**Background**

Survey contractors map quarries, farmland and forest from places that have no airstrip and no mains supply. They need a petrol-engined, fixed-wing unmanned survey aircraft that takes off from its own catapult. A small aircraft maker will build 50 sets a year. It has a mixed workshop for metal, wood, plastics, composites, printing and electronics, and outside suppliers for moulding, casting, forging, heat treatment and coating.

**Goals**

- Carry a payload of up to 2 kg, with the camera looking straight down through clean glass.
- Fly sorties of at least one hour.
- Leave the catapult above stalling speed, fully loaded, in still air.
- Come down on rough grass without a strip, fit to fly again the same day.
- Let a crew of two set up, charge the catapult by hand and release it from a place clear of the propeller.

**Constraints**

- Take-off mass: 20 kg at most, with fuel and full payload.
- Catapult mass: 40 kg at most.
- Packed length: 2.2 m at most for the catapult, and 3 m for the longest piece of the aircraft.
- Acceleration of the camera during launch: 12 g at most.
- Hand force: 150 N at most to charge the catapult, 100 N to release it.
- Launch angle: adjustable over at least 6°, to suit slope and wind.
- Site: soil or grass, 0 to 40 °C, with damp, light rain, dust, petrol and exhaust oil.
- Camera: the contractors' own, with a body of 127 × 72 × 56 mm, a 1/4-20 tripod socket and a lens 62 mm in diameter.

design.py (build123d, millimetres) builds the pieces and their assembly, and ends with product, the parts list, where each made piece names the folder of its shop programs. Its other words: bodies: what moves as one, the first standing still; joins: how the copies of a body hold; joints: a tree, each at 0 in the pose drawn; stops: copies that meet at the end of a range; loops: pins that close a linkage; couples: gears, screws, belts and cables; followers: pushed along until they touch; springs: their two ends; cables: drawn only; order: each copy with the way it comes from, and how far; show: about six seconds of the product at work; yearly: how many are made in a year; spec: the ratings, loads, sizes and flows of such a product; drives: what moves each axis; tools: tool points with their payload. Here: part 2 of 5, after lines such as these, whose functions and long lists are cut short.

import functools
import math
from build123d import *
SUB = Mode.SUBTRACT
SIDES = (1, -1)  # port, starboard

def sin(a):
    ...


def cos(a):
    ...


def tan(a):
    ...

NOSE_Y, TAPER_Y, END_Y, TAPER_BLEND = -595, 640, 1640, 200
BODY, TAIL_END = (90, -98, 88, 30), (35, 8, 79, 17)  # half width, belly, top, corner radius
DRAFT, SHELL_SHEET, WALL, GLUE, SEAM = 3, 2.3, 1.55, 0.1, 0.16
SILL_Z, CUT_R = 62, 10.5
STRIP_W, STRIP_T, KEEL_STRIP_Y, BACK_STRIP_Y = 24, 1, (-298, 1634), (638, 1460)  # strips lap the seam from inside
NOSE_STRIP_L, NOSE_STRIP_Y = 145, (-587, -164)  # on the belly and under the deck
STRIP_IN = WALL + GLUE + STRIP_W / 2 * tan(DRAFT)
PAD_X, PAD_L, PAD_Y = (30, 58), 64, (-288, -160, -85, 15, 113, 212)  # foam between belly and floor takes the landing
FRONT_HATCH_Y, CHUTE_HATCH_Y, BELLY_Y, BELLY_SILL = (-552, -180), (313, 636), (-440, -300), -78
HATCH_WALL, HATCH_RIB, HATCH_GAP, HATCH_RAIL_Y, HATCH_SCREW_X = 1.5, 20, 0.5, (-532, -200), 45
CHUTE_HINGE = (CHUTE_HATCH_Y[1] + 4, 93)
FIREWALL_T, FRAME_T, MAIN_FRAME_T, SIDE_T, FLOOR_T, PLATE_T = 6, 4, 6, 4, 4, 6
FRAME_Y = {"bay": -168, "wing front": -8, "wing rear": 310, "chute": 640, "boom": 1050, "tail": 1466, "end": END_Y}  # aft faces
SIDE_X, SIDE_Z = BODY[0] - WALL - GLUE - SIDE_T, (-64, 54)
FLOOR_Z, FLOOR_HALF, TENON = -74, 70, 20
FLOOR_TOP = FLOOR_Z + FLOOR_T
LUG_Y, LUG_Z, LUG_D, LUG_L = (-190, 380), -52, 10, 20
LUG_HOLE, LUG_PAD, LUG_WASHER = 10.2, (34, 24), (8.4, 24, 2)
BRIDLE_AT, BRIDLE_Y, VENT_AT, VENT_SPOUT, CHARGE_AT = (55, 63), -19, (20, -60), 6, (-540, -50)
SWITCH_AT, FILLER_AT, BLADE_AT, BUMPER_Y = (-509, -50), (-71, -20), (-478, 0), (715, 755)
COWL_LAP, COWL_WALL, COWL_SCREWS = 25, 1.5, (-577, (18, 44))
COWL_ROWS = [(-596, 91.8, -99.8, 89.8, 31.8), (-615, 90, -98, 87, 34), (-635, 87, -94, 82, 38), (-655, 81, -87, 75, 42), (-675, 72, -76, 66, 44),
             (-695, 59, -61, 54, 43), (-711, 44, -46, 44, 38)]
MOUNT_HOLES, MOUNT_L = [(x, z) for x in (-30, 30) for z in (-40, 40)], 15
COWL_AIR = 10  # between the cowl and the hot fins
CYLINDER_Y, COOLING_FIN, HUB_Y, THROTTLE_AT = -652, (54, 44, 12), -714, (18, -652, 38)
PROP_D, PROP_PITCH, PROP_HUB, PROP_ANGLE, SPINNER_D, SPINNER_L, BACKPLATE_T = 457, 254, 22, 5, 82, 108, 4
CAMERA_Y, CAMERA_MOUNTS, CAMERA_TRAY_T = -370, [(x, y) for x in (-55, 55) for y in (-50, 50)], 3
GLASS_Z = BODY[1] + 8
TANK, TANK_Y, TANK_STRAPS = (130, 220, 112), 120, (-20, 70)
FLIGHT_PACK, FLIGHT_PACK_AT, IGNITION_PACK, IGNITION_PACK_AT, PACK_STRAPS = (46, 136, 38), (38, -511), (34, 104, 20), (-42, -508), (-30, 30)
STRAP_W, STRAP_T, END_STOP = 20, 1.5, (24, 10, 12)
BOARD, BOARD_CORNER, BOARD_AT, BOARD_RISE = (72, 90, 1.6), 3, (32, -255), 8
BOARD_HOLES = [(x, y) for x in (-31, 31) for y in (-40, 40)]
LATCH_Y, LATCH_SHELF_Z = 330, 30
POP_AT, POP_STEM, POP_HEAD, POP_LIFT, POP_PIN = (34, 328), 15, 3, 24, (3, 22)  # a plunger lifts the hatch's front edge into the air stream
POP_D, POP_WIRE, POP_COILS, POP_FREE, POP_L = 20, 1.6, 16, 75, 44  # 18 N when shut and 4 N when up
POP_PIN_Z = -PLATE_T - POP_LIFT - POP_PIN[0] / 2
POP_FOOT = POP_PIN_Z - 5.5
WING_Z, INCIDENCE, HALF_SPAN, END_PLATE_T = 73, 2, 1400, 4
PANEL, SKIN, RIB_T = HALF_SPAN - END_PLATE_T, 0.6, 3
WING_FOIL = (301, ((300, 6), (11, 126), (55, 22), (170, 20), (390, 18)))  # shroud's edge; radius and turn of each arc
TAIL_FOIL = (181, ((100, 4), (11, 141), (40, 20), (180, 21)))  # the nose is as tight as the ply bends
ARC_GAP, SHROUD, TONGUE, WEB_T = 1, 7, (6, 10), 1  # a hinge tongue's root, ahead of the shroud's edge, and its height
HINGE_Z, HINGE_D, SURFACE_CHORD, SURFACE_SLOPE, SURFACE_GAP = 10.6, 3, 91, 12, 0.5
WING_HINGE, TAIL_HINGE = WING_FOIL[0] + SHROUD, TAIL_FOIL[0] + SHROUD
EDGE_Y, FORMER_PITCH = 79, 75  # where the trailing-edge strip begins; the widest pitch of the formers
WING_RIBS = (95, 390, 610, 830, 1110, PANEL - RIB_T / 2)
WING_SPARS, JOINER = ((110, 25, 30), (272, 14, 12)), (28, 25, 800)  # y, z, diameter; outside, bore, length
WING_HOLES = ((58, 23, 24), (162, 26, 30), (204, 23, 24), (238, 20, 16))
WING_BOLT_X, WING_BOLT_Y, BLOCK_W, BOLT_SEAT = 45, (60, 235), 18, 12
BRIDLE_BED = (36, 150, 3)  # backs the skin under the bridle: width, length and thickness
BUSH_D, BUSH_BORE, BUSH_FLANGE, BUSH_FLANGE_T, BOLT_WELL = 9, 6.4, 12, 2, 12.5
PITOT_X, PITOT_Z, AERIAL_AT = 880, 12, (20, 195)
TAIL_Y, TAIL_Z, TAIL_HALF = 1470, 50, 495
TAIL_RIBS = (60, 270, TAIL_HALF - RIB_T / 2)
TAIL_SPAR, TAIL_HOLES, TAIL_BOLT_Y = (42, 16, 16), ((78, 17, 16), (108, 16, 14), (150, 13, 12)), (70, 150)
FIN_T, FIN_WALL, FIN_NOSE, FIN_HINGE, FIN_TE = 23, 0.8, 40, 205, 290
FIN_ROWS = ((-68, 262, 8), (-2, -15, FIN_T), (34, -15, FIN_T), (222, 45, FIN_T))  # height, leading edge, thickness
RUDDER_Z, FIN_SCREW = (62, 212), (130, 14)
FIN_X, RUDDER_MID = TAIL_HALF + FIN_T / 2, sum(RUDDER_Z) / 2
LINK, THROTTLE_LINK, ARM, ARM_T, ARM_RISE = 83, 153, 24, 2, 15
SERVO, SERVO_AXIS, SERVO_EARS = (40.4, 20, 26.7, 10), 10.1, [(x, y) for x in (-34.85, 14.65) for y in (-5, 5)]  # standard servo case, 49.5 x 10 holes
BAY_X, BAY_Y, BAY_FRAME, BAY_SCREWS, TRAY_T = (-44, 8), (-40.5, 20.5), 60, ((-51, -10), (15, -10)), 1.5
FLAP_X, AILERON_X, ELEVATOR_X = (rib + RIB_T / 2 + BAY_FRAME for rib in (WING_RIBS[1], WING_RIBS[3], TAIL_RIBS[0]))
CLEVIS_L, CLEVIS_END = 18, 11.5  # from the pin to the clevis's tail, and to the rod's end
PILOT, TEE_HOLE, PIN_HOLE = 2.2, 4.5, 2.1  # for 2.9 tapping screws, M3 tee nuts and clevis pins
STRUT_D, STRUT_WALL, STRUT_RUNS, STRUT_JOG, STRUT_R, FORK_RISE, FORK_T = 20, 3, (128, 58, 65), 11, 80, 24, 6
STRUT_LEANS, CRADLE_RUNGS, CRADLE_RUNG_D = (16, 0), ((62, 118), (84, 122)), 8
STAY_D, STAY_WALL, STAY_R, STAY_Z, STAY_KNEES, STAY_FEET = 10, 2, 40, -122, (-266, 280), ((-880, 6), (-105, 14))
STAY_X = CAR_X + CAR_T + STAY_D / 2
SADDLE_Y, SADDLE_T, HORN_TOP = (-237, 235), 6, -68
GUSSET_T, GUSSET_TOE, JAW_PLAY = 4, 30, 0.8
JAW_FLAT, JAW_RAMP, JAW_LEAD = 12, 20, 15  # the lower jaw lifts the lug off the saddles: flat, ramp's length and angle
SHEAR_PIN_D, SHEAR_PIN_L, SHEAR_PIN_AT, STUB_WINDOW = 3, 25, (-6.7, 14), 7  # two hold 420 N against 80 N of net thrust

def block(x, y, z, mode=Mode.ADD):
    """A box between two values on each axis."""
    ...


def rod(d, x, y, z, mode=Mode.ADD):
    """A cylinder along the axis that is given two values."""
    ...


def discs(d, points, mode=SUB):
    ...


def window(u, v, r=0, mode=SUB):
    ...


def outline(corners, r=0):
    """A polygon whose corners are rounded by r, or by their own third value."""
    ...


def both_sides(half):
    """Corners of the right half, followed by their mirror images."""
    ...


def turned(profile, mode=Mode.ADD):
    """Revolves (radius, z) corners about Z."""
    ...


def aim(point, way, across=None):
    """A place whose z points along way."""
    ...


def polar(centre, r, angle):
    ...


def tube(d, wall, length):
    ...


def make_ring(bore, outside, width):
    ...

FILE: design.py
def fork(lean, slack):
    """Its tang sits in the strut; its mouth opens along the rail, with slack behind the lug."""
    tang, floor, tip, drop = 6.2, -LUG_D / 2 - 0.1, -JAW_FLAT - JAW_RAMP, JAW_RAMP * tan(JAW_LEAD)
    with BuildPart() as piece:
        with BuildSketch():
            add(outline([(-tang, -25, 2), (tang, -25, 2), (tang, 0), (12, 0), (12, 12), (-12, 12), (-12, 0), (-tang, 0)]))
            with Locations(Location((0, FORK_RISE), -lean)):
                add(outline([(-JAW_FLAT, floor), (tip, floor - drop, 2), (tip, -16, 2), (-6, -24, 8), (14, -18), (17 + slack, 0, 10),
                             (10 + slack, 14, 8), (-14, 14, 3), (-15, 7.5), (-JAW_FLAT, LUG_D / 2)]))
                with Locations((slack - 20 - JAW_PLAY / 4, JAW_PLAY / 2 - 0.1)):
                    SlotCenterToCenter(40, LUG_D + JAW_PLAY, mode=SUB)
        extrude(amount=FORK_T)
    return piece.part


SHEAR_SEAT = Location((0, FORK_RISE), -STRUT_LEANS[0]) * aim((*SHEAR_PIN_AT, FORK_T / 2), (0, 1, 0), (1, 0, 0))


def front_fork_blank():
    with BuildPart() as blank:
        add(fork(STRUT_LEANS[0], 0))
        with Locations(SHEAR_SEAT):  # a broken pin's stub drops out of this window
            with Locations((0, 0, -SHEAR_PIN_L - STUB_WINDOW / 2)):
                Cylinder(STUB_WINDOW / 2, 2 * FORK_T, rotation=(90, 0, 0), mode=SUB)
    return blank.part


def make_front_fork():
    with BuildPart() as piece:
        add(front_fork_blank())
        with Locations(SHEAR_SEAT):
            rod(SHEAR_PIN_D + 0.2, 0, 0, (-SHEAR_PIN_L - 2, 1), SUB)
    return piece.part


def make_shear_pin():
    with BuildPart() as pin:
        rod(SHEAR_PIN_D, 0, 0, (-SHEAR_PIN_L, 0))
        rod(2 * SHEAR_PIN_D, 0, 0, (0, 2))
    return pin.part


def make_rear_fork():
    return fork(STRUT_LEANS[1], 2)


def make_saddle():
    edge = STAY_X - STAY_D / 2
    with BuildPart() as saddle:
        with BuildSketch():
            add(outline(both_sides([(40, -113, 80), (edge - 4, -132, 3), (edge, -130), (edge, -110, 3), (102, -98, 8), (102, HORN_TOP, 3),
                                    (0, HORN_TOP)])))
            add(body_section(*BODY, inset=-1.5, whole=True), mode=SUB)
        extrude(amount=SADDLE_T)
    return saddle.part


# ================================================================ fuselage
def station(y):
    """Half width, belly, top and corner radius at y: parallel, then blending into a straight taper."""
    run = max(y - TAPER_Y, 0)
    share = (run * run / (2 * TAPER_BLEND) if run < TAPER_BLEND else run - TAPER_BLEND / 2) / (END_Y - TAPER_Y - TAPER_BLEND / 2)
    return tuple(a + (b - a) * share for a, b in zip(BODY, TAIL_END))


def body_section(w, low, high, r, inset=0.0, past=0.0, whole=False):
    """Flat sides and round corners; top and belly fall away from the seam by the draft."""
    w, low, high, r, slope = w - inset, low + inset, high - inset, r - inset, tan(DRAFT)
    half = [(-past, low - past * slope), (w, low + w * slope, r), (w, high - w * slope, r), (-past, high + past * slope)]
    return outline(both_sides(half) if whole else half)


@functools.cache
def hull(inset=0.0, past=0.0, beyond=0.0):
    """The port half of the fuselage as a solid; past reaches over the seam, beyond over both ends."""
    section = lambda y: Plane.XZ.offset(-y) * body_section(*station(y), inset, past)
    with BuildPart() as half:
        extrude(section(TAPER_Y), TAPER_Y - NOSE_Y + beyond)
        loft([section(y) for y in range(TAPER_Y, TAPER_Y + TAPER_BLEND + 1, TAPER_BLEND // 2)])
        loft([section(TAPER_Y + TAPER_BLEND), section(END_Y + beyond)])
    return half.part


def wing_sill(y):
    return WING_Z - y * tan(INCIDENCE)


OPENINGS = [  # seen from the side: front hatch, wing saddle with the parachute hatch, tail saddle, camera window
    [(FRONT_HATCH_Y[0], 130), (FRONT_HATCH_Y[0], SILL_Z, CUT_R), (FRONT_HATCH_Y[1], SILL_Z, CUT_R), (FRONT_HATCH_Y[1], 130)],
    [(-0.5, 130), (-0.5, wing_sill(0) - 0.2, CUT_R), (310, SILL_Z), (CHUTE_HATCH_Y[1], SILL_Z, CUT_R), (CHUTE_HATCH_Y[1], 130)],
    [(TAIL_Y - 2, 130), (TAIL_Y - 2, TAIL_Z - 0.2, CUT_R), (END_Y + 30, TAIL_Z - 0.2), (END_Y + 30, 130)],
    [(BELLY_Y[1], -140), (BELLY_Y[1], BELLY_SILL, CUT_R), (BELLY_Y[0], BELLY_SILL, CUT_R), (BELLY_Y[0], -140)]]
WALL_HOLES = [(LUG_HOLE, y, LUG_Z) for y in LUG_Y] + [(16.2, *SWITCH_AT)] + [(3.3, COWL_SCREWS[0], s * z) for s in SIDES for z in COWL_SCREWS[1]]
SIDE_HOLES = {1: [(10.2, *FILLER_AT), (6, *BLADE_AT)], -1: [(16.2, *CHARGE_AT)]}
VENT_SEAT = Pos(*VENT_AT, BODY[1] + VENT_AT[0] * tan(DRAFT)) * Rot(0, 180 - DRAFT, 0)


def shell(side):
    with BuildPart() as half:
        add(hull(past=-SEAM / 2))  # the seam is a glue line
        add(hull(WALL, 2, 1), mode=SUB)
        with BuildSketch(Plane.YZ):
            for corners in OPENINGS:
                add(outline(corners))
            for d, y, z in WALL_HOLES + SIDE_HOLES[side]:
                discs(d, [(y, z)], Mode.ADD)
        extrude(amount=100, both=True, mode=SUB)
        rod(6, BRIDLE_AT[0], BRIDLE_Y, (SILL_Z, 100), SUB)
        if side > 0:
            with Locations(VENT_SEAT):
                rod(6, 0, 0, (-5, 5), SUB)
        else:
            mirror(about=Plane.YZ, mode=Mode.REPLACE)
    return half.part


def make_port_shell():
    return shell(1)


def make_starboard_shell():
    return shell(-1)


def strip_bend(rise):
    """Angle and outer radius with which a seam strip follows the taper."""
    angle = math.degrees(math.atan(rise / (END_Y - TAPER_Y - TAPER_BLEND / 2)))
    return angle, TAPER_BLEND / 2 / tan(angle / 2)


KEEL_BEND, BACK_BEND = strip_bend(TAIL_END[1] - BODY[1]), strip_bend(BODY[2] - TAIL_END[2])


def seam_strip(span, angle, radius):
    knee = TAPER_Y + TAPER_BLEND / 2
    end = polar((knee, 0), (span[1] - knee) / cos(angle), angle)
    with BuildPart() as strip:
        with BuildSketch(Plane.YZ):
            add(outline([(span[0], 0), (knee, 0, radius), end, polar(end, STRIP_T, angle + 90),
                         (knee - STRIP_T * tan(angle / 2), STRIP_T, radius - STRIP_T), (span[0], STRIP_T)]))
        extrude(amount=STRIP_W / 2, both=True)
    return strip.part


def make_keel_strip():
    return seam_strip(KEEL_STRIP_Y, *KEEL_BEND)


def make_back_strip():
    return seam_strip(BACK_STRIP_Y, *BACK_BEND)


def make_nose_strip():
    with BuildPart() as strip:
        block((-STRIP_W / 2, STRIP_W / 2), (0, NOSE_STRIP_L), (0, STRIP_T))
    return strip.part


PAD_SECTION = [*[(x, BODY[1] + WALL + GLUE + x * tan(DRAFT)) for x in PAD_X], *[(x, FLOOR_Z) for x in PAD_X[::-1]]]


def make_crush_pad():
    with BuildPart() as pad:
        extrude(outline(PAD_SECTION), PAD_L / 2, both=True)
    return pad.part


def cover(corners, span):
    """The piece of the fuselage's skin that fills an opening."""
    with BuildPart() as skin:
        with BuildSketch(Plane.XZ.offset(-span[1])):
            add(body_section(*BODY, whole=True))
            add(body_section(*BODY, inset=HATCH_WALL, whole=True), mode=SUB)
        extrude(amount=span[1] - span[0])
        extrude(Plane.YZ * outline(corners), 100, both=True, mode=Mode.INTERSECT)
    return skin.part


def make_front_hatch():
    a, b, sill = FRONT_HATCH_Y[0] + HATCH_GAP, FRONT_HATCH_Y[1] - HATCH_GAP, SILL_Z + HATCH_GAP
    with BuildPart() as hatch:
        add(cover([(a, 130), (a, sill, CUT_R), (b, sill, CUT_R), (b, 130)], (a, b)))
        for x, y in [(s * HATCH_SCREW_X, y) for s in SIDES for y in HATCH_RAIL_Y]:
            rod(11, x, y, (SIDE_Z[1], BODY[2] - 3))
            rod(8, x, y, (SIDE_Z[1] + 3, BODY[2]), SUB)
            rod(3.3, x, y, (SIDE_Z[1], BODY[2]), SUB)
    return hatch.part


def make_chute_hatch():
    a, b, sill = CHUTE_HATCH_Y[0], CHUTE_HATCH_Y[1] - HATCH_GAP, SILL_Z + HATCH_GAP
    arm, tip = LATCH_SHELF_Z + PLATE_T + ARM_RISE - ARM_T / 2, LATCH_Y + ARM
    rib_y, rib_z = POP_AT[1] + POP_D / 2 + 1, BODY[2] - HATCH_RIB
    with BuildPart() as hatch:
        add(cover([(a, 130), (a, sill), (b, sill, CUT_R), (b, 130)], (a, b)))
        for s in SIDES:  # the bridle's way in
            block((s * BRIDLE_AT[0] - 4, s * BRIDLE_AT[0] + 4), (a, a + 10), (sill, 100), SUB)
        with BuildSketch(Plane.YZ):  # the servo's arm lies over this hook's toe
            add(outline([(tip + 6, BODY[2] - 1), (tip + 6, arm - 0.1), (tip - 4, arm - 0.1), (tip - 4, arm - 5), (tip + 11, arm - 5),
                         (tip + 26, BODY[2] - 1)]))
        extrude(amount=6, both=True)
        rod(3, (-6, 6), tip + 15, BODY[2] - 14, SUB)  # for the line to the parachute's closing pin
        rod(POP_D + 4, *POP_AT, (LATCH_SHELF_Z + PLATE_T + POP_L + POP_HEAD, BODY[2] - 2.5))  # the plunger's pad
        with BuildSketch(Plane.XZ.offset(-rib_y)):  # two ribs take the plunger's push to the hook and the sills
            add(body_section(*BODY, inset=HATCH_WALL / 2, whole=True))
            window((-BODY[0], BODY[0]), (rib_z, BODY[2]), mode=Mode.INTERSECT)
        extrude(amount=-RIB_T)
        with BuildSketch(Plane.XY.offset(rib_z)):
            add(outline([(POP_AT[0] - 6, rib_y), (POP_AT[0] - 2, rib_y), (4, tip + 10), (0, tip + 10)]))
        extrude(amount=HATCH_RIB - HATCH_WALL - GLUE)
        for s in SIDES:
            with BuildSketch(Plane.YZ.offset(15 * s)):
                add(outline([(b - 24, BODY[2] - 1.5), (b - 2, BODY[2] - 1.5), (b, BODY[2] + 0.5), (CHUTE_HINGE[0], CHUTE_HINGE[1] - 3),
                             (CHUTE_HINGE[0] - 1, CHUTE_HINGE[1] + 3.5)]))
                discs(8, [CHUTE_HINGE], Mode.ADD)
                discs(HINGE_D + 0.3, [CHUTE_HINGE])
            extrude(amount=3, both=True)
    return hatch.part


def make_hatch_hinge():
    y, z = CHUTE_HINGE
    with BuildPart() as hinge:
        with BuildSketch(Plane.YZ):
            add(outline([(y - 2, z - 7), (y + 34, z - 7), (y + 34, z - 3.5), (y + 1, z + 3.5), (y - 2, z)]))
            discs(8, [CHUTE_HINGE], Mode.ADD)
            discs(HINGE_D + 0.05, [CHUTE_HINGE])
        extrude(amount=11.7, both=True)
        extrude(Plane.XZ.offset(-y - 40) * body_section(*BODY, inset=-GLUE, whole=True), 50, mode=SUB)
    return hinge.part


BELLY_POSTS = [(s * 48, CAMERA_Y) for s in SIDES]


def make_belly_plate():
    a, b, sill = BELLY_Y[0] + HATCH_GAP, BELLY_Y[1] - HATCH_GAP, BELLY_SILL - HATCH_GAP
    with BuildPart() as plate:
        add(cover([(a, -140), (a, sill, CUT_R), (b, sill, CUT_R), (b, -140)], (a, b)))
        with BuildSketch(Plane.XY.offset(BODY[1] - 2)):  # a fence leads the exhaust's oil past the window
            add(outline([(0, a + 2), (38, a + 34), (38, a + 38), (0, a + 6), (-38, a + 38), (-38, a + 34)]))
        extrude(amount=4.6)
        rod(68, 0, CAMERA_Y, (BODY[1] + 2.2, GLASS_Z + 3))
        rod(62.3, 0, CAMERA_Y, (GLASS_Z, GLASS_Z + 4), SUB)  # rebate for a 62 mm filter glass
        rod(56, 0, CAMERA_Y, (BODY[1], GLASS_Z), SUB)
        for x, y in BELLY_POSTS:
            rod(11, x, y, (BODY[1] + 3.2, FLOOR_Z))
            rod(8, x, y, (BODY[1], FLOOR_Z - 5), SUB)
            rod(3.3, x, y, (BODY[1], FLOOR_Z), SUB)
    return plate.part


def bumper(side):
    section = lambda y, out: Plane.XZ.offset(-y) * body_section(*station(y), inset=-out)
    with BuildPart() as pad:
        loft([section(y, 4) for y in BUMPER_Y])
        add(hull(-GLUE, 2), mode=SUB)
        block((55, 100), BUMPER_Y, (-110, -42), Mode.INTERSECT)
        if side < 0:
            mirror(about=Plane.YZ, mode=Mode.REPLACE)
    return pad.part


def make_port_bumper():
    return bumper(1)


def make_starboard_bumper():
    return bumper(-1)


COWL_NOSE = COWL_ROWS[-1][0]


def cowl(up):
    section = lambda row, inset: Plane.XZ.offset(-row[0]) * body_section(*row[1:], inset, whole=True)
    room = [*COWL_ROWS[:-1], (COWL_NOSE + COWL_WALL, *COWL_ROWS[-1][1:])]
    with BuildPart() as half:
        loft([section(row, 0) for row in COWL_ROWS])
        extrude(section(COWL_ROWS[0], 0), -COWL_LAP - 1)
        loft([section(row, COWL_WALL * (1 + k / 8)) for k, row in enumerate(room)], mode=SUB)
        extrude(section(COWL_ROWS[0], COWL_WALL), -COWL_LAP - 2, mode=SUB)
        rod(56, 0, (COWL_NOSE - 1, COWL_NOSE + 6), 0, SUB)
        with BuildSketch(Plane.YZ):  # the cylinder heads stand in the air stream
            window((CYLINDER_Y - COOLING_FIN[0] / 2 - COWL_AIR, CYLINDER_Y + 46), [s * (COOLING_FIN[1] / 2 + COWL_AIR) for s in SIDES], 16, Mode.ADD)
            discs(3.3, [(COWL_SCREWS[0], up * z) for z in COWL_SCREWS[1]], Mode.ADD)
        extrude(amount=100, both=True, mode=SUB)
        with BuildSketch(Plane.XZ.offset(-COWL_NOSE - 22)):  # cooling slots beside the spinner
            for s in SIDES:
                window((45 * s, 54 * s), (-30, -4), 4, Mode.ADD)
        extrude(amount=30, mode=SUB)
        with BuildSketch(Plane.XY.offset(up * 50)):
            if up > 0:
                window((-17, 17), (CYLINDER_Y - 2, CYLINDER_Y + 40), 8, Mode.ADD)  # carburettor's air
            else:
                for s in SIDES:
                    window((30 * s, 67 * s), (CYLINDER_Y - 5, CYLINDER_Y + 46), 16, Mode.ADD)  # exhaust and cooling air
        extrude(amount=up * 60, mode=SUB)
        split(bisect_by=Plane.XY.offset(up * 0.2), keep=Keep.TOP if up > 0 else Keep.BOTTOM)
    return half.part


def make_upper_cowl():
    return cowl(1)


def make_lower_cowl():
    return cowl(-1)


# ---------------------------------------------------------------- plywood frame
def bulkhead(y, notched=True):
    _, belly, top, _ = station(y)
    with BuildSketch() as shape:
        add(body_section(*station(y), inset=WALL + GLUE, whole=True))
        for s in SIDES * notched:
            window((s * SIDE_X, s * 100), SIDE_Z)
        for (start, end), z, inward in ((KEEL_STRIP_Y, belly, 1), (BACK_STRIP_Y, top, -1)):
            if start < y < end:
                window((-STRIP_W / 2 - 0.2, STRIP_W / 2 + 0.2), (z, z + inward * (STRIP_IN + STRIP_T + GLUE)))
    return shape.sketch


def mortise(z, thick, half=TENON):
    window((-half, half), (z - 0.12, z + thick + 0.12))


LOOM_HOLES = [(s * 22, -85) for s in SIDES]
DIVIDER_X = THROTTLE_AT[0] - ARM_RISE - PLATE_T
PLUG_HOLES, FUEL_HOLE = [(-67, 14), (-67, -16)], (-22, 60)
PLUG_HOLE_D, FUEL_HOLE_D = 22, 12  # a plug cap passes with its lead on


def make_firewall():
    with BuildPart() as wall:
        with BuildSketch():
            add(bulkhead(NOSE_Y))
            mortise(FLOOR_Z, FLOOR_T)
            window((DIVIDER_X - 0.05, DIVIDER_X + PLATE_T + 0.05), (-20, 20))
            discs(5.5, MOUNT_HOLES)
            discs(PLUG_HOLE_D, PLUG_HOLES)
            discs(FUEL_HOLE_D, [FUEL_HOLE])
            window((THROTTLE_AT[0] - 4, THROTTLE_AT[0] + 4), (53, 67), 3)
        extrude(amount=FIREWALL_T)
    return wall.part


def ring_frame(thick, plate):
    with BuildPart() as frame:
        with BuildSketch():
            add(bulkhead(0))
            add(outline(both_sides([(FLOOR_HALF + 0.1, FLOOR_Z), (FLOOR_HALF + 0.1, 56, 12)])), mode=SUB)
            discs(12, LOOM_HOLES)
            if plate:
                window((-2 * TENON, 2 * TENON), (wing_sill(-14) - PLATE_T - 0.3, wing_sill(-14) + 0.1))
                discs(5, [(s * BRIDLE_AT[0], BRIDLE_AT[1]) for s in SIDES])
        extrude(amount=thick)
    return frame.part


def make_bay_frame():
    return ring_frame(FRAME_T, False)


def make_front_wing_frame():
    return ring_frame(MAIN_FRAME_T, True)


BRIDLE_HOLES, LATCH_LEAD_HOLE = [(s * 50, 10) for s in SIDES], (20, 10)


def make_rear_wing_frame():
    with BuildPart() as frame:
        with BuildSketch():
            add(bulkhead(0))
            mortise(FLOOR_Z, FLOOR_T, 3 * TENON)
            mortise(LATCH_SHELF_Z, PLATE_T, 2 * TENON)
            window((-2 * TENON, 2 * TENON), (wing_sill(310) - PLATE_T - 0.1, wing_sill(304) + 0.1))
            discs(12, LOOM_HOLES + BRIDLE_HOLES + [LATCH_LEAD_HOLE])
            window((-55, 55), (-55, -10), 15)
        extrude(amount=MAIN_FRAME_T)
    return frame.part


def make_chute_frame():
    with BuildPart() as frame:
        with BuildSketch():
            add(bulkhead(TAPER_Y))
            mortise(FLOOR_Z, FLOOR_T)
            discs(12, LOOM_HOLES)
            discs(50, [(x, z) for x in (-38, 38) for z in (-28, 40)])
        extrude(amount=FRAME_T)
    return frame.part


def make_boom_frame():
    with BuildPart() as frame:
        with BuildSketch():
            add(bulkhead(FRAME_Y["boom"], False))
            add(body_section(*station(FRAME_Y["boom"]), inset=16, whole=True), mode=SUB)
        extrude(amount=FRAME_T)
    return frame.part


def make_tail_frame():
    with BuildPart() as frame:
        with BuildSketch():
            add(bulkhead(FRAME_Y["tail"], False))
            mortise(TAIL_Z - PLATE_T, PLATE_T)
            window((-26, 26), (6, 34), 10)
        extrude(amount=FRAME_T)
    return frame.part


def make_end_frame():
    with BuildPart() as frame:
        with BuildSketch():
            add(bulkhead(END_Y, False))
            window((-50, 50), (TAIL_Z - 0.2, 100))
            window((-TENON, TENON), (TAIL_Z - PLATE_T, 100))
        extrude(amount=FRAME_T)
    return frame.part


RAIL_W, GPS_Y = 22, -90


def make_side_frame():
    with BuildPart() as side:
        with BuildSketch():
            window((NOSE_Y, TAPER_Y), SIDE_Z, mode=Mode.ADD)
            for span in ((-455, -345), (-330, -225), (-155, -95), (10, 140), (160, 290), (410, 510), (525, 620)):
                window(span, (SIDE_Z[0] + 22, SIDE_Z[1] - 20), 20)
            for y in (*HATCH_RAIL_Y, GPS_Y):
                window((y - RAIL_W / 2 - 0.05, y + RAIL_W / 2 + 0.05), (SIDE_Z[1] - PLATE_T, 60))
            for d, y, z in WALL_HOLES + SIDE_HOLES[1] + SIDE_HOLES[-1]:
                discs(max(d, TEE_HOLE), [(y, z)])
        extrude(amount=SIDE_T)
    return side.part


def strap_slots(size, centre, offsets):
    for s, y in [(s, centre[1] + y) for s in SIDES for y in offsets]:
        edge = centre[0] + s * size[0] / 2
        width = STRAP_T + 2 if abs(edge) < FLOOR_HALF - 8 else 10  # near the floor's edge it is an open notch
        window((edge - s * 0.5, edge + s * width), (y - STRAP_W / 2 - 1, y + STRAP_W / 2 + 1))


FLOOR_Y = (NOSE_Y + FIREWALL_T, FRAME_Y["wing rear"] - MAIN_FRAME_T)
LOOM_DROP = (22, -150)


def make_floor():
    a, b = FLOOR_Y
    with BuildPart() as floor:
        with BuildSketch():
            add(outline(both_sides([(TENON, NOSE_Y), (TENON, a), (FLOOR_HALF, a), (FLOOR_HALF, b), (3 * TENON, b), (3 * TENON, b + MAIN_FRAME_T),
                                    (TENON, b + MAIN_FRAME_T), (TENON, b)])))
            discs(72, [(0, CAMERA_Y)])
            discs(5.5, [(x, CAMERA_Y + y) for x, y in CAMERA_MOUNTS])
            discs(TEE_HOLE, BELLY_POSTS + [(BOARD_AT[0] + x, BOARD_AT[1] + y) for x, y in BOARD_HOLES])
            discs(24, [LOOM_DROP])
            discs(8, [VENT_AT])
            for y in (10, 105, 200):
                window((-PAD_X[0], PAD_X[0]), (y, y + 75), 20)
            strap_slots(TANK, (0, TANK_Y), TANK_STRAPS)
            strap_slots(FLIGHT_PACK, FLIGHT_PACK_AT, PACK_STRAPS)
            strap_slots(IGNITION_PACK, IGNITION_PACK_AT, PACK_STRAPS)
        extrude(amount=FLOOR_T)
    return floor.part


def make_chute_floor():
    a, b = FRAME_Y["wing rear"], TAPER_Y - FRAME_T
    with BuildPart() as floor:
        with BuildSketch():
            add(outline(both_sides([(TENON, a - MAIN_FRAME_T), (TENON, a), (FLOOR_HALF, a), (FLOOR_HALF, b), (TENON, b), (TENON, TAPER_Y)])))
            discs(44, [(x, y) for x in (-32, 32) for y in range(360, 620, 60)])
        extrude(amount=FLOOR_T)
    return floor.part


def make_cross_rail():
    with BuildPart() as rail:
        with BuildSketch():
            Rectangle(2 * (SIDE_X + SIDE_T), RAIL_W)
            discs(TEE_HOLE, [(s * HATCH_SCREW_X, 0) for s in SIDES])
        extrude(amount=PLATE_T)
    return rail.part


def servo_window():
    window((SERVO_AXIS - SERVO[0] - 0.3, SERVO_AXIS + 0.3), (-SERVO[1] / 2 - 0.3, SERVO[1] / 2 + 0.3))
    discs(PILOT, SERVO_EARS)


THROTTLE_SERVO = (THROTTLE_AT[1] + THROTTLE_LINK, THROTTLE_AT[2])


def make_divider():
    a, b, rail = FLOOR_Y[0], THROTTLE_SERVO[0] + 42, HATCH_RAIL_Y[0]
    with BuildPart() as divider:
        with BuildSketch():
            add(outline([(a, FLOOR_TOP), (b, FLOOR_TOP), (b, SIDE_Z[1] + 2, 6), (rail + RAIL_W / 2 + 1, SIDE_Z[1] + 2),
                         (rail + RAIL_W / 2 + 1, SIDE_Z[1] - PLATE_T), (a, SIDE_Z[1] - PLATE_T),
                         (a, 20), (NOSE_Y, 20), (NOSE_Y, -20), (a, -20)]))
            window((a + 22, b - 20), (FLOOR_TOP + 18, 8), 20)
            with Locations(Location(THROTTLE_SERVO, 180)):
                servo_window()
        extrude(amount=PLATE_T)
    return divider.part


def make_latch_shelf():
    a = FRAME_Y["wing rear"] - LATCH_Y
    with BuildPart() as shelf:
        with BuildSketch():
            add(outline(both_sides([(2 * TENON, a - MAIN_FRAME_T), (2 * TENON, a), (50, a), (50, 17, 6)])))
            servo_window()
            discs(POP_STEM + 0.5, [(POP_AT[0], POP_AT[1] - LATCH_Y)])
        extrude(amount=PLATE_T)
    return shelf.part


def make_hatch_plunger():
    r, rim, top = POP_STEM / 2, POP_D / 2, POP_L + POP_HEAD
    with BuildPart() as plunger:
        turned([(0, POP_FOOT), (r - 1, POP_FOOT), (r, POP_FOOT + 1), (r, POP_L), (rim, POP_L), (rim, top), (0, top)])
        rod(POP_PIN[0], 0, (-rim, rim), POP_PIN_Z, SUB)
    return plunger.part


def make_hatch_spring():
    return tube(POP_D, POP_WIRE, POP_L)


def make_wing_plate():
    a, b = FRAME_Y["wing front"] + 0.3, FRAME_Y["wing rear"] - MAIN_FRAME_T + 0.1
    with BuildPart() as plate:
        with BuildSketch():
            add(outline(both_sides([(2 * TENON, a - MAIN_FRAME_T), (2 * TENON, a), (80, a), (80, b), (2 * TENON, b),
                                    (2 * TENON, b + MAIN_FRAME_T - 0.5)])))
            window((-30, 30), (TANK_Y + TANK_STRAPS[0] - 15, TANK_Y + TANK_STRAPS[1] + 20), 15)  # a hand reaches both tank straps
            discs(7.5, [(s * WING_BOLT_X, y) for s in SIDES for y in WING_BOLT_Y])
        extrude(amount=PLATE_T)
    return plate.part


def make_tail_plate():
    a, b = FRAME_Y["tail"] - TAIL_Y, END_Y - FRAME_T - TAIL_Y
    half = lambda y: station(TAIL_Y + y)[0] - WALL - GLUE
    with BuildPart() as plate:
        with BuildSketch():
            add(outline(both_sides([(TENON, a - FRAME_T), (TENON, a), (half(a), a), (half(b), b), (TENON, b), (TENON, b + FRAME_T)])))
            window((-27, 27), (92, 128), 8)
            discs(7.5, [(0, y) for y in TAIL_BOLT_Y])
        extrude(amount=PLATE_T)
    return plate.part


def make_end_stop():
    with BuildPart() as stop:
        with BuildSketch():
            RectangleRounded(*END_STOP[:2], 1)
        extrude(amount=END_STOP[2])
    return stop.part


def make_lug_pad():
    with BuildPart() as pad:
        with BuildSketch():
            RectangleRounded(*LUG_PAD, 3)
            Circle(LUG_HOLE / 2, mode=SUB)
        extrude(amount=PLATE_T)
    return pad.part


LUG_FLANGE, LUG_COLLAR, LUG_SHANK, LUG_STUD, LUG_RELIEF = 20, 2, 10, 24, (6.2, 3)
LUG_GRIP = BODY[0] - SIDE_X + PLATE_T


def make_launch_lug():
    with BuildPart() as lug:  # its plain shank bears in the plywood, with an M8 stud behind it
        r, neck, relief = LUG_D / 2, LUG_RELIEF[0] / 2, -LUG_SHANK - LUG_RELIEF[1]
        turned([(0, -LUG_STUD), (3.2, -LUG_STUD), (4, 0.8 - LUG_STUD), (4, relief), (neck, relief), (neck, -LUG_SHANK), (r, -LUG_SHANK), (r, 0),
                (LUG_FLANGE / 2, 0), (LUG_FLANGE / 2, LUG_COLLAR), (r, LUG_COLLAR), (r, LUG_L - 1), (r - 1, LUG_L), (0, LUG_L)])
    return lug.part


# ================================================================ wing and tail
def foil_runs(foil):
    """Lengths of the flat underside and of the straight rear of the top."""
    edge, arcs = foil
    (lower, turn), (nose, _) = arcs[:2]
    first = edge - lower * sin(turn) - ARC_GAP * cos(turn) - nose * (1 - sin(turn))
    y, heading = edge - first, 180
    for k, (r, turn) in enumerate(arcs):
        y += ARC_GAP * cos(heading) * (k > 0) + r * (sin(heading) - sin(heading - turn))
        heading -= turn
    return first, (edge - y) / cos(heading)


def contour(start, first, arcs, last, inset):
    """From the underside's rear edge forward, round the nose and back along the top."""
    with BuildLine() as line:
        run = Line((start, inset), (start - first, inset))
        for k, (r, turn) in enumerate(arcs):
            arc = JernArc(run @ 1, run % 1, r - inset, -turn)
            run = Line(arc @ 1, arc @ 1 + (arc % 1) * (ARC_GAP if k < len(arcs) - 1 else last))
    return line.edges(), Vector(start, inset), run @ 1


def foil_face(foil, inset):
    first, last = foil_runs(foil)
    edges, a, b = contour(foil[0], first, foil[1], last, inset)
    return Face(Wire([*edges, Edge.make_line(b, a)]))


def foil_top(foil, y):
    """Height of the straight rear slope."""
    first, last = foil_runs(foil)
    return contour(foil[0], first, foil[1], last, 0)[2].Y + (foil[0] - y) * tan(sum(turn for _, turn in foil[1]) - 180)


def wing_top(y):
    return foil_top(WING_FOIL, y)


def skin_face(*shape):
    (outer, a, b), (inner, c, d) = contour(*shape, 0), contour(*shape, SKIN)
    return Face(Wire([*outer, *inner, Edge.make_line(a, c), Edge.make_line(b, d)]))


def foil_skin(foil):
    first, last = foil_runs(foil)
    return skin_face(foil[0], first, foil[1], last)


def bay_opening(x, y, side):
    window((x + side * BAY_X[0], x + side * BAY_X[1]), (y + BAY_Y[0], y + BAY_Y[1]), 1, Mode.ADD)
    discs(3.3, [(x + side * u, y + v) for u, v in BAY_SCREWS], Mode.ADD)


def wing_skin_holes(side):
    """What the underside has cut out of it."""
    with BuildSketch() as holes:
        for x in (FLAP_X, AILERON_X):
            bay_opening(side * x, WING_HINGE - LINK, side)
        discs(6.6, [(side * WING_BOLT_X, y) for y in WING_BOLT_Y], Mode.ADD)
        discs(20, [(side * 18, WING_HOLES[1][0])], Mode.ADD)
    return holes.sketch


def wing_skin(side):
    with BuildPart() as skin:
        extrude(Plane.YZ * foil_skin(WING_FOIL), PANEL, dir=(side, 0, 0))
        extrude(wing_skin_holes(side), SKIN, mode=SUB)
        for y in WING_BOLT_Y:
            rod(BOLT_WELL, side * WING_BOLT_X, y, (20, 60), SUB)
        if side > 0:
            rod(6, PITOT_X, (-1, 5), PITOT_Z, SUB)
            with Locations(Pos(*AERIAL_AT, wing_top(AERIAL_AT[1])) * Rot(-SURFACE_SLOPE, 0, 0)):
                rod(6, 0, 0, (-5, 5), SUB)
    return skin.part


def make_port_wing_skin():
    return wing_skin(1)


def make_starboard_wing_skin():
    return wing_skin(-1)


def tail_skin_holes():
    with BuildSketch() as holes:
        bay_opening(ELEVATOR_X, TAIL_HINGE - LINK, 1)
        discs(6.6, [(0, y) for y in TAIL_BOLT_Y], Mode.ADD)
        discs(12, [(s * 20, 110) for s in SIDES], Mode.ADD)
    return holes.sketch


def make_tail_skin():
    with BuildPart() as skin:
        extrude(Plane.YZ * foil_skin(TAIL_FOIL), TAIL_HALF, both=True)
        extrude(tail_skin_holes(), SKIN, mode=SUB)
        for y in TAIL_BOLT_Y:
            rod(BOLT_WELL, 0, y, (15, 60), SUB)
    return skin.part


def rib(foil, spars, holes, tongue):
    hinge = (foil[0] + SHROUD, HINGE_Z)
    with BuildPart() as piece:
        with BuildSketch():
            add(foil_face(foil, SKIN + GLUE))
            if tongue:
                window((foil[0] - TONGUE[0], foil[0] + 1), (-1, 30))
                window((foil[0] - TONGUE[0] - 2, hinge[0]), (HINGE_Z - TONGUE[1] / 2, HINGE_Z + TONGUE[1] / 2), mode=Mode.ADD)
                discs(TONGUE[1], [hinge], Mode.ADD)
                discs(HINGE_D + 0.25, [hinge])
            for y, z, d in spars:
                discs(d + 0.1, [(y, z)])
            for y, z, d in holes:
                discs(d, [(y, z)])
        extrude(amount=RIB_T)
    return piece.part


def make_wing_rib():
    return rib(WING_FOIL, WING_SPARS, WING_HOLES, True)


def make_root_rib():
    return rib(WING_FOIL, WING_SPARS, WING_HOLES, False)


def web_y(foil):
    return foil[0] - TONGUE[0] + WEB_T


def rear_web(foil, span, ribs):
    with BuildPart() as web:  # closes the skin into a torsion box
        with BuildSketch():
            window(span, (SKIN + GLUE, foil_top(foil, web_y(foil)) - SKIN - GLUE), mode=Mode.ADD)
            for x in ribs:
                window((x - RIB_T / 2 - 0.5, x + RIB_T / 2 + 0.5), (HINGE_Z - TONGUE[1] / 2 - 0.3, HINGE_Z + TONGUE[1] / 2 + 0.3))
        extrude(amount=WEB_T)
    return web.part


def make_wing_web():
    return rear_web(WING_FOIL, (RIB_T, PANEL - RIB_T), WING_RIBS[:-1])


def make_tail_web():
    return rear_web(TAIL_FOIL, (RIB_T - TAIL_HALF, TAIL_HALF - RIB_T), [s * x for s in SIDES for x in TAIL_RIBS[:-1]])


def former_stations(ribs):
    """Evenly spaced between each two ribs."""
    bays = [(a, b, math.ceil((b - a) / FORMER_PITCH)) for a, b in zip(ribs, ribs[1:])]
    return [a + (b - a) * k / count for a, b, count in bays for k in range(1, count)]


def over_servo(x, *servos):
    return any(abs(x - servo) < BAY_FRAME + RIB_T for servo in servos)


WING_FORMERS, BAY_FORMERS = ([x for x in former_stations(WING_RIBS) if over_servo(x, FLAP_X, AILERON_X) == over] for over in (False, True))
TAIL_FORMERS = [s * x for s in SIDES for x in former_stations(TAIL_RIBS) if not over_servo(s * x, ELEVATOR_X)]


@functools.cache
def former(foil, spars, holes, bridge=False):
    servo = foil[0] + SHROUD - LINK
    with BuildPart() as piece:  # rigid foam, which holds the skin to the aerofoil between the ribs
        add(rib(foil, spars, holes, False))
        block((foil[0] - TONGUE[0], foil[0] + 1), (0, 40), (0, RIB_T), SUB)
        if bridge:
            block((servo + BAY_Y[0] - 8, servo + BAY_Y[1] + 8), (0, PLATE_T + 2.5), (0, RIB_T), SUB)
    return piece.part


def make_wing_former():
    return former(WING_FOIL, WING_SPARS, WING_HOLES)


def make_bay_former():
    return former(WING_FOIL, WING_SPARS, WING_HOLES[:2], bridge=True)


def make_tail_former():
    return former(TAIL_FOIL, (TAIL_SPAR,), TAIL_HOLES)


def make_tail_rib():
    return rib(TAIL_FOIL, [TAIL_SPAR], [*TAIL_HOLES, (*FIN_SCREW, TEE_HOLE)], True)

def bolt_block(foil, span, spars, holes, bolts):
    """A thick rib that carries the hold-down bolts."""
    with BuildPart() as piece:
        with BuildSketch(Plane.YZ):
            add(foil_face(foil, SKIN + GLUE))
            window(span, (0, 80), mode=Mode.INTERSECT)
            for y, z, d in spars:
                discs(d + 0.2, [(y, z)])
            for y, z, d in holes:
                discs(d, [(y, z)])
        extrude(amount=BLOCK_W / 2, both=True)
        for y in bolts:
            rod(BUSH_D + 0.2, 0, y, (0, BOLT_SEAT), SUB)
            rod(BOLT_WELL, 0, y, (BOLT_SEAT - BUSH_FLANGE_T, 80), SUB)
    return piece.part


def make_bolt_bush():
    with BuildPart() as bush:  # keeps the bolt's preload off the nylon
        rod(BUSH_D, 0, 0, (SKIN, BOLT_SEAT))
        rod(BUSH_FLANGE, 0, 0, (BOLT_SEAT - BUSH_FLANGE_T, BOLT_SEAT))
        rod(BUSH_BORE, 0, 0, (0, BOLT_SEAT), SUB)
    return bush.part


def make_wing_block():
    width, length, thick = BRIDLE_BED
    with BuildPart() as piece:
        add(bolt_block(WING_FOIL, (0, 286), WING_SPARS, ((32, 18, 22), (81, 24, 18), (160, 26, 40), (203, 22, 34)), WING_BOLT_Y))
        with BuildSketch(*[Plane.YZ.offset(x) for x in (-width / 2, BLOCK_W / 2)]):
            add(foil_face(WING_FOIL, SKIN + GLUE))
            add(foil_face(WING_FOIL, SKIN + GLUE + thick), mode=SUB)
            window((0, length), (0, 80), mode=Mode.INTERSECT)
            window((20, length), (0, 12))
        extrude(amount=(width - BLOCK_W) / 2)
    return piece.part


def make_tail_block():
    return bolt_block(TAIL_FOIL, (26, 164), [TAIL_SPAR], ((95, 16, 22), (124, 14, 18)), TAIL_BOLT_Y)


def make_pitot_block():
    with BuildPart() as piece:
        with BuildSketch(Plane.YZ):
            add(foil_face(WING_FOIL, SKIN + GLUE))
            window((0, WING_SPARS[0][0] + 22), (0, 80), mode=Mode.INTERSECT)
            discs(WING_SPARS[0][2] + 0.2, [WING_SPARS[0][:2]])
            window((40, 86), (7, 33), 8)
        extrude(amount=6, both=True)
        rod(6.1, 0, (0, 45), PITOT_Z, SUB)
    return piece.part


def make_end_plate():
    with BuildPart() as plate:
        with BuildSketch():
            add(outline([(-12, 2, 12), (10, 44, 40), (110, 60, 300), (240, 42, 300), (404, 8, 4), (414, -42, 6), (330, -30, 100), (60, -6, 100)]))
            discs(HINGE_D + 0.05, [(WING_HINGE, HINGE_Z)])
        extrude(amount=END_PLATE_T)
    return plate.part


# Each control surface: its ends, the hinge tongues that reach into it, and its horn.
FLAP = ((WING_RIBS[0] + RIB_T / 2 + SURFACE_GAP, WING_RIBS[2] - RIB_T / 2 - SURFACE_GAP), WING_RIBS[1:2], FLAP_X)
AILERON = ((WING_RIBS[2] + RIB_T / 2 + SURFACE_GAP, WING_RIBS[5] - RIB_T / 2 - SURFACE_GAP), WING_RIBS[3:5], AILERON_X)
ELEVATOR = (tuple(s * (TAIL_RIBS[2] - RIB_T / 2 - SURFACE_GAP) for s in (-1, 1)), [s * x for s in SIDES for x in TAIL_RIBS[:2]], ELEVATOR_X)
SURFACE_SHAPE = (SURFACE_CHORD, SURFACE_CHORD, ((HINGE_Z, 180 + SURFACE_SLOPE),), SURFACE_CHORD - 0.5)
NOSE_SLOT, NOSE_SLOT_Y, HORN_Y = RIB_T + 2, 3, (3, 19)


def surface_ribs(surface):
    """The middle of each rib."""
    (a, b), tongues, horn = surface
    return [a + RIB_T / 2, b - RIB_T / 2, horn + (ARM_T + RIB_T) / 2, *(x + NOSE_SLOT / 2 + RIB_T / 2 for x in tongues)]


def surface_skin(surface, side):
    (a, b), tongues, horn = surface
    with BuildPart() as skin:
        extrude(Plane.YZ.offset(side * a) * skin_face(*SURFACE_SHAPE), b - a, dir=(side, 0, 0))
        for x in tongues:
            block((side * x - NOSE_SLOT / 2, side * x + NOSE_SLOT / 2), (-2 * HINGE_Z, NOSE_SLOT_Y), (-1, 3 * HINGE_Z), SUB)
        block((side * horn - ARM_T / 2 - GLUE, side * horn + ARM_T / 2 + GLUE), (HORN_Y[0] - GLUE, HORN_Y[1] + GLUE), (0, SKIN), SUB)
    return skin.part


def make_port_flap():
    return surface_skin(FLAP, 1)


def make_starboard_flap():
    return surface_skin(FLAP, -1)


def make_port_aileron():
    return surface_skin(AILERON, 1)


def make_starboard_aileron():
    return surface_skin(AILERON, -1)


def make_elevator():
    return surface_skin(ELEVATOR, 1)


def surface_inside(y):
    """The room in a control surface, from its nose back to y."""
    inset = SKIN + GLUE
    return contour(y, y, SURFACE_SHAPE[2], (y - (HINGE_Z - inset) * sin(SURFACE_SLOPE)) / cos(SURFACE_SLOPE), inset)


def edge_section():
    (_, a, b), (_, c, d) = surface_inside(EDGE_Y), surface_inside(SURFACE_SHAPE[3])
    return [(p.X, p.Y) for p in (a, c, d, b)]


def edge_strip(surface):
    (a, b), section = surface[0], edge_section()
    with BuildPart() as strip:  # glued between both lips, it closes the surface into a torsion tube
        extrude(Plane.YZ * outline(section), (b - a) / 2, both=True)
    return strip.part


def make_flap_strip():
    return edge_strip(FLAP)


def make_aileron_strip():
    return edge_strip(AILERON)


def make_elevator_strip():
    return edge_strip(ELEVATOR)


def make_surface_rib():
    edges, a, b = surface_inside(EDGE_Y)
    with BuildPart() as piece:
        with BuildSketch():
            add(Face(Wire([*edges, Edge.make_line(b, a)])))
            discs(HINGE_D + 0.2, [(0, HINGE_Z)])
        extrude(amount=RIB_T)
    return piece.part


def make_horn():
    pin = (0, HINGE_Z - ARM)
    with BuildPart() as horn:
        with BuildSketch():
            add(outline([(HORN_Y[0], 14, 1), (HORN_Y[1], 14, 1), (HORN_Y[1], -1), (3.5, pin[1] - 3, 3), (-3, pin[1] - 3, 2.9), (-3, pin[1] + 2, 3),
                         (HORN_Y[0], -1)]))
            discs(PIN_HOLE, [pin])
        extrude(amount=ARM_T)
    return horn.part


def make_servo_frame():
    with BuildPart() as frame:
        with BuildSketch():
            window((-BAY_FRAME, BAY_FRAME), (BAY_Y[0] - 7, BAY_Y[1] + 7), mode=Mode.ADD)
            window(BAY_X, BAY_Y, 1)
            window((24, BAY_FRAME - 8), BAY_Y, 6)
            discs(PILOT, BAY_SCREWS)
        extrude(amount=PLATE_T)
    return frame.part


def servo_tray(side):
    with BuildPart() as tray:
        with BuildSketch():
            window((BAY_X[0] - 12, BAY_X[1] + 12), (BAY_Y[0] - 4, BAY_Y[1] + 4), 5, Mode.ADD)
            window((-2.5, 2.5), (-17, 17), 2)
            discs(3.3, BAY_SCREWS)
        extrude(amount=-TRAY_T)
        for span in ((BAY_Y[0] + 0.5, SERVO_AXIS - SERVO[0] - 0.3), (SERVO_AXIS + 0.3, BAY_Y[1] - 0.5)):
            block((-ARM_RISE - 9, -ARM_RISE), span, (0, HINGE_Z + 9.5))
        for y, z in SERVO_EARS:
            rod(PILOT, (-ARM_RISE - 9, -ARM_RISE), y, HINGE_Z + z, SUB)
        if side < 0:
            mirror(about=Plane.YZ, mode=Mode.REPLACE)
    return tray.part


def make_port_tray():
    return servo_tray(1)


def make_starboard_tray():
    return servo_tray(-1)


def fin_section(z, nose, thick, inset=0.0):
    """An elliptic nose, flat flanks, and a taper to the trailing edge."""
    share = thick / FIN_T
    half, tip, front, shoulder = thick / 2 - inset, nose + 3 * inset, nose + FIN_NOSE * share * share + inset, max(FIN_HINGE - 10, nose + 10)
    tail, edge = FIN_TE - 12 * inset * share, 0.8 - 0.4 * inset
    with BuildSketch(Plane.XY.offset(z)) as section:
        with BuildLine():
            Spline((half, front), (0.7 * half, front - 0.71 * (front - tip)), (0, tip), (-0.7 * half, front - 0.71 * (front - tip)), (-half, front),
                   tangents=((0, -1), (0, 1)))
            Polyline((-half, front), (-half, shoulder), (-edge, tail), (edge, tail), (half, shoulder), (half, front))
        make_face()
    return section.sketch


def fin(side):
    face, servo = -FIN_T / 2, FIN_HINGE - LINK
    with BuildPart() as room:
        loft([fin_section(*row, FIN_WALL)
              for row in ((-52, 204, 11), (FIN_ROWS[1][0] + 3, *FIN_ROWS[1][1:]), FIN_ROWS[2], (FIN_ROWS[3][0] - 1.5, *FIN_ROWS[3][1:]))], ruled=True)
        block((-20, 20), (FIN_HINGE - 13.5, 300), (RUDDER_Z[0] - 2, 230), SUB)
        rod(9, 0, FIN_HINGE, (RUDDER_Z[0] - 14, RUDDER_Z[0]), SUB)
        rod(TAIL_SPAR[2] + 4, (-20, 20), *TAIL_SPAR[:2], SUB)
        rod(8, (-20, 20), *FIN_SCREW, SUB)
        for u, v in BAY_SCREWS:
            rod(8, (-20, 20), servo + v, RUDDER_MID - u, SUB)
    with BuildPart() as piece:
        loft([fin_section(*row) for row in FIN_ROWS], ruled=True)
        add(room.part, mode=SUB)
        block((-20, 20), (FIN_HINGE - 12, 300), (RUDDER_Z[0] - 0.6, RUDDER_Z[1] + 0.6), SUB)
        rod(HINGE_D + 0.05, 0, FIN_HINGE, (RUDDER_Z[0] - 10, 230), SUB)
        rod(TAIL_SPAR[2] + 0.2, (face, 9), *TAIL_SPAR[:2], SUB)
        rod(3.3, (-20, 20), *FIN_SCREW, SUB)
        rod(10, (face, 0), *TAIL_HOLES[2][:2], SUB)
        block((face, 0), (servo + BAY_Y[0], servo + BAY_Y[1]), (RUDDER_MID - BAY_X[0], RUDDER_MID - BAY_X[1]), SUB)
        for u, v in BAY_SCREWS:
            rod(PILOT, (face, 0), servo + v, RUDDER_MID - u, SUB)
        if side < 0:
            mirror(about=Plane.YZ, mode=Mode.REPLACE)
    return piece.part


def make_port_fin():
    return fin(1)


def make_starboard_fin():
    return fin(-1)


RUDDER_HORN = FIN_T / 2 + ARM - HINGE_Z


def make_rudder():
    half, chord = (RUDDER_Z[1] - RUDDER_Z[0]) / 2, FIN_TE - FIN_HINGE
    with BuildPart() as rudder:
        for r, tail, edge, reach, mode in ((HINGE_Z, chord, 0.8, half, Mode.ADD), (HINGE_Z - FIN_WALL, chord - 9, 0.7, half - 4, SUB)):
            with BuildSketch():
                Circle(r)
                add(outline([polar((0, 0), r, 6.5), (edge, tail), (-edge, tail), polar((0, 0), r, 173.5), (0, 0)]))
            extrude(amount=reach, both=True, mode=mode)
        with BuildSketch():  # horn
            add(outline([(-9.8, -3), (-RUDDER_HORN - 3, -3, 2.9), (-RUDDER_HORN - 3, 3.5, 3), (-8, 19)]))
            discs(2.2, [(-RUDDER_HORN, 0)])
        extrude(amount=ARM_T / 2, both=True)
        rod(HINGE_D + 0.3, 0, 0, (-half, half), SUB)
        rod(8, 0, 20, (-half, half), SUB)  # drains
    return rudder.part


# ================================================================ bought units of the aircraft
def make_servo_case():
    length, width, down, up = SERVO
    with BuildPart() as case:
        block((SERVO_AXIS - length, SERVO_AXIS), (-width / 2, width / 2), (-down, up))
        with BuildSketch():
            window((SERVO_EARS[0][0] - 2.5, SERVO_EARS[3][0] + 2.5), (-width / 2, width / 2), 1.6, Mode.ADD)
            discs(3.4, SERVO_EARS)
        extrude(amount=2.5)
        rod(13, 0, 0, (up, up + 1.6))
        rod(6, 0, 0, (up - 4, up + 1.6), SUB)
    return case.part


def make_servo_arm():
    with BuildPart() as arm:  # the 25-tooth spline with its clamped arm
        rod(5.9, 0, 0, (SERVO[3] - 3.9, ARM_RISE + 3))
        rod(9, 0, 0, (SERVO[3] + 1.7, ARM_RISE))
        with BuildSketch(Plane.XY.offset(ARM_RISE)):
            discs(9, [(0, 0)], Mode.ADD)
            discs(6, [(ARM, 0)], Mode.ADD)
            add(outline([(0, -4.5), (ARM, -3), (ARM, 3), (0, 4.5)]))
            discs(PIN_HOLE, [(ARM, 0)])
        extrude(amount=ARM_T / 2, both=True)
    return arm.part


def make_clevis():
    with BuildPart() as clevis:
        with BuildSketch(Plane.YZ):
            window((-3, 10), (-3, 3), 2, Mode.ADD)
        extrude(amount=3, both=True)
        rod(5, 0, (10, CLEVIS_L), 0)
        block((-1.2, 1.2), (-4, 8.5), (-4, 4), SUB)
        rod(2, (-3, 3), 0, 0, SUB)
        rod(3, 0, (10, CLEVIS_L), 0, SUB)
    return clevis.part


ENGINE_BACK, CYLINDER_FOOT, CYLINDER_HEAD, MUFFLER_X = NOSE_Y - MOUNT_L, 28, 73, 40


def make_engine():
    x, y, z = THROTTLE_AT
    with BuildPart() as engine:
        with BuildSketch(Plane.XZ.offset(-ENGINE_BACK)):  # four M5 bolts at 60 x 80
            for u, v in MOUNT_HOLES[:2]:
                SlotCenterPoint((0, 0), (u, v), 16)
            discs(5.5, MOUNT_HOLES)
        extrude(amount=4)
        revolve(outline([(0, ENGINE_BACK), (26, ENGINE_BACK), (26, y - 26), (18, y - 36), (16, HUB_Y + 12.2), (6.05, HUB_Y + 12.2), (6.05, y),
                         (0, y)]), Axis.Y)
        for s in SIDES:
            rod(38, (20 * s, CYLINDER_FOOT * s), y, 0)
        block((-14, 14), (y - 14, y + 14), (20, 54))  # diaphragm carburettor
        rod(14, 0, y, (44, 54), SUB)
        rod(5.1, (-4, 14), y, z, SUB)
    return engine.part


def make_cylinder():
    with BuildPart() as cylinder:
        rod(38, 0, 0, (CYLINDER_FOOT, CYLINDER_HEAD))
        for k in range(7):  # cooling fins
            with BuildSketch(Plane.XY.offset(CYLINDER_HEAD - 6 * k)):
                RectangleRounded(*COOLING_FIN)
            extrude(amount=-2)
        rod(8, 0, 0, (CYLINDER_HEAD, CYLINDER_HEAD + 14))  # CM6 spark plug
    return cylinder.part


def make_muffler(side):
    with BuildPart() as muffler:
        rod(30, 0, (-19, 23), -41)
        block((-8, 8), (-8, 8), (-30, -22))
        with Locations(Pos(0, 14, -41) * Rot(0, -12 * side, 0)):  # the stub blows outboard, away from the camera
            rod(14, 0, 0, (-58, 0))
            rod(11, 0, 0, (-58, 0), SUB)
    return muffler.part


def make_plug_cap():
    with BuildPart() as cap:  # shielded
        rod(14, 0, 0, (2, 24))
        rod(11, (0, 26), 0, 17)
        rod(7.7, 0, 0, (0, 14), SUB)
    return cap.part


def make_crankshaft():
    with BuildPart() as shaft:
        rod(12, 0, (CYLINDER_Y - 0.2, HUB_Y + 12), 0)
        rod(40, 0, (HUB_Y + 12, HUB_Y), 0)
        rod(10, 0, (HUB_Y, HUB_Y - 46), 0)
    return shaft.part


def make_throttle_lever():
    x = THROTTLE_AT[0]
    with BuildPart() as lever:
        rod(5, (-3.9, x), 0, 0)
        rod(9, (14.1, x), 0, 0)
        with BuildSketch(Plane.YZ.offset(x)):
            SlotCenterPoint((0, ARM / 2), (0, ARM), 6)
            discs(PIN_HOLE, [(0, ARM)])
        extrude(amount=ARM_T / 2, both=True)
    return lever.part


BLADE = [(18, 26, 18), (42, 28, 13), (75, 37, 9), (115, 42, 7), (160, 38, 5.5), (200, 28, 4), (222, 17, 3), (PROP_D / 2, 7, 2)]  # radius, chord, thickness


def make_propeller():
    with BuildPart() as prop:  # 10 mm bore
        for r, chord, thick in BLADE:
            with BuildSketch(Plane.YZ.offset(r)):
                Ellipse(chord / 2, thick / 2, rotation=min(math.degrees(math.atan2(PROP_PITCH, 2 * math.pi * r)), 36))
        blade = loft()
        add(blade.rotate(Axis.Z, 180))
        rod(46, 0, 0, (-PROP_HUB / 2, PROP_HUB / 2))
        rod(10.05, 0, 0, (-PROP_HUB, PROP_HUB), SUB)
    return prop.part


def make_spinner_plate():
    return make_ring(10.05, SPINNER_D, BACKPLATE_T)


SPINNER_SEAT = SPINNER_L - 16


def make_spinner():
    r = SPINNER_D / 2
    with BuildPart() as cone:
        with BuildSketch(Plane.XZ):
            with BuildLine():
                ThreePointArc((r, 0), (31, 56), (5, SPINNER_L))
                Polyline((5, SPINNER_L), (5, SPINNER_SEAT), (2.7, SPINNER_SEAT), (2.7, SPINNER_SEAT - 4), (15, SPINNER_SEAT - 4))
                ThreePointArc((15, SPINNER_SEAT - 4), (31, 50), (r - 1.5, 0))
                Line((r - 1.5, 0), (r, 0))
            make_face()
        revolve(axis=Axis.Z)
        with BuildSketch(Plane.YZ):
            window((-17, 17), (-10, PROP_HUB + 2), 6, Mode.ADD)
        extrude(amount=r + 1, both=True, mode=SUB)
    return cone.part


ADAPTER_L = 50
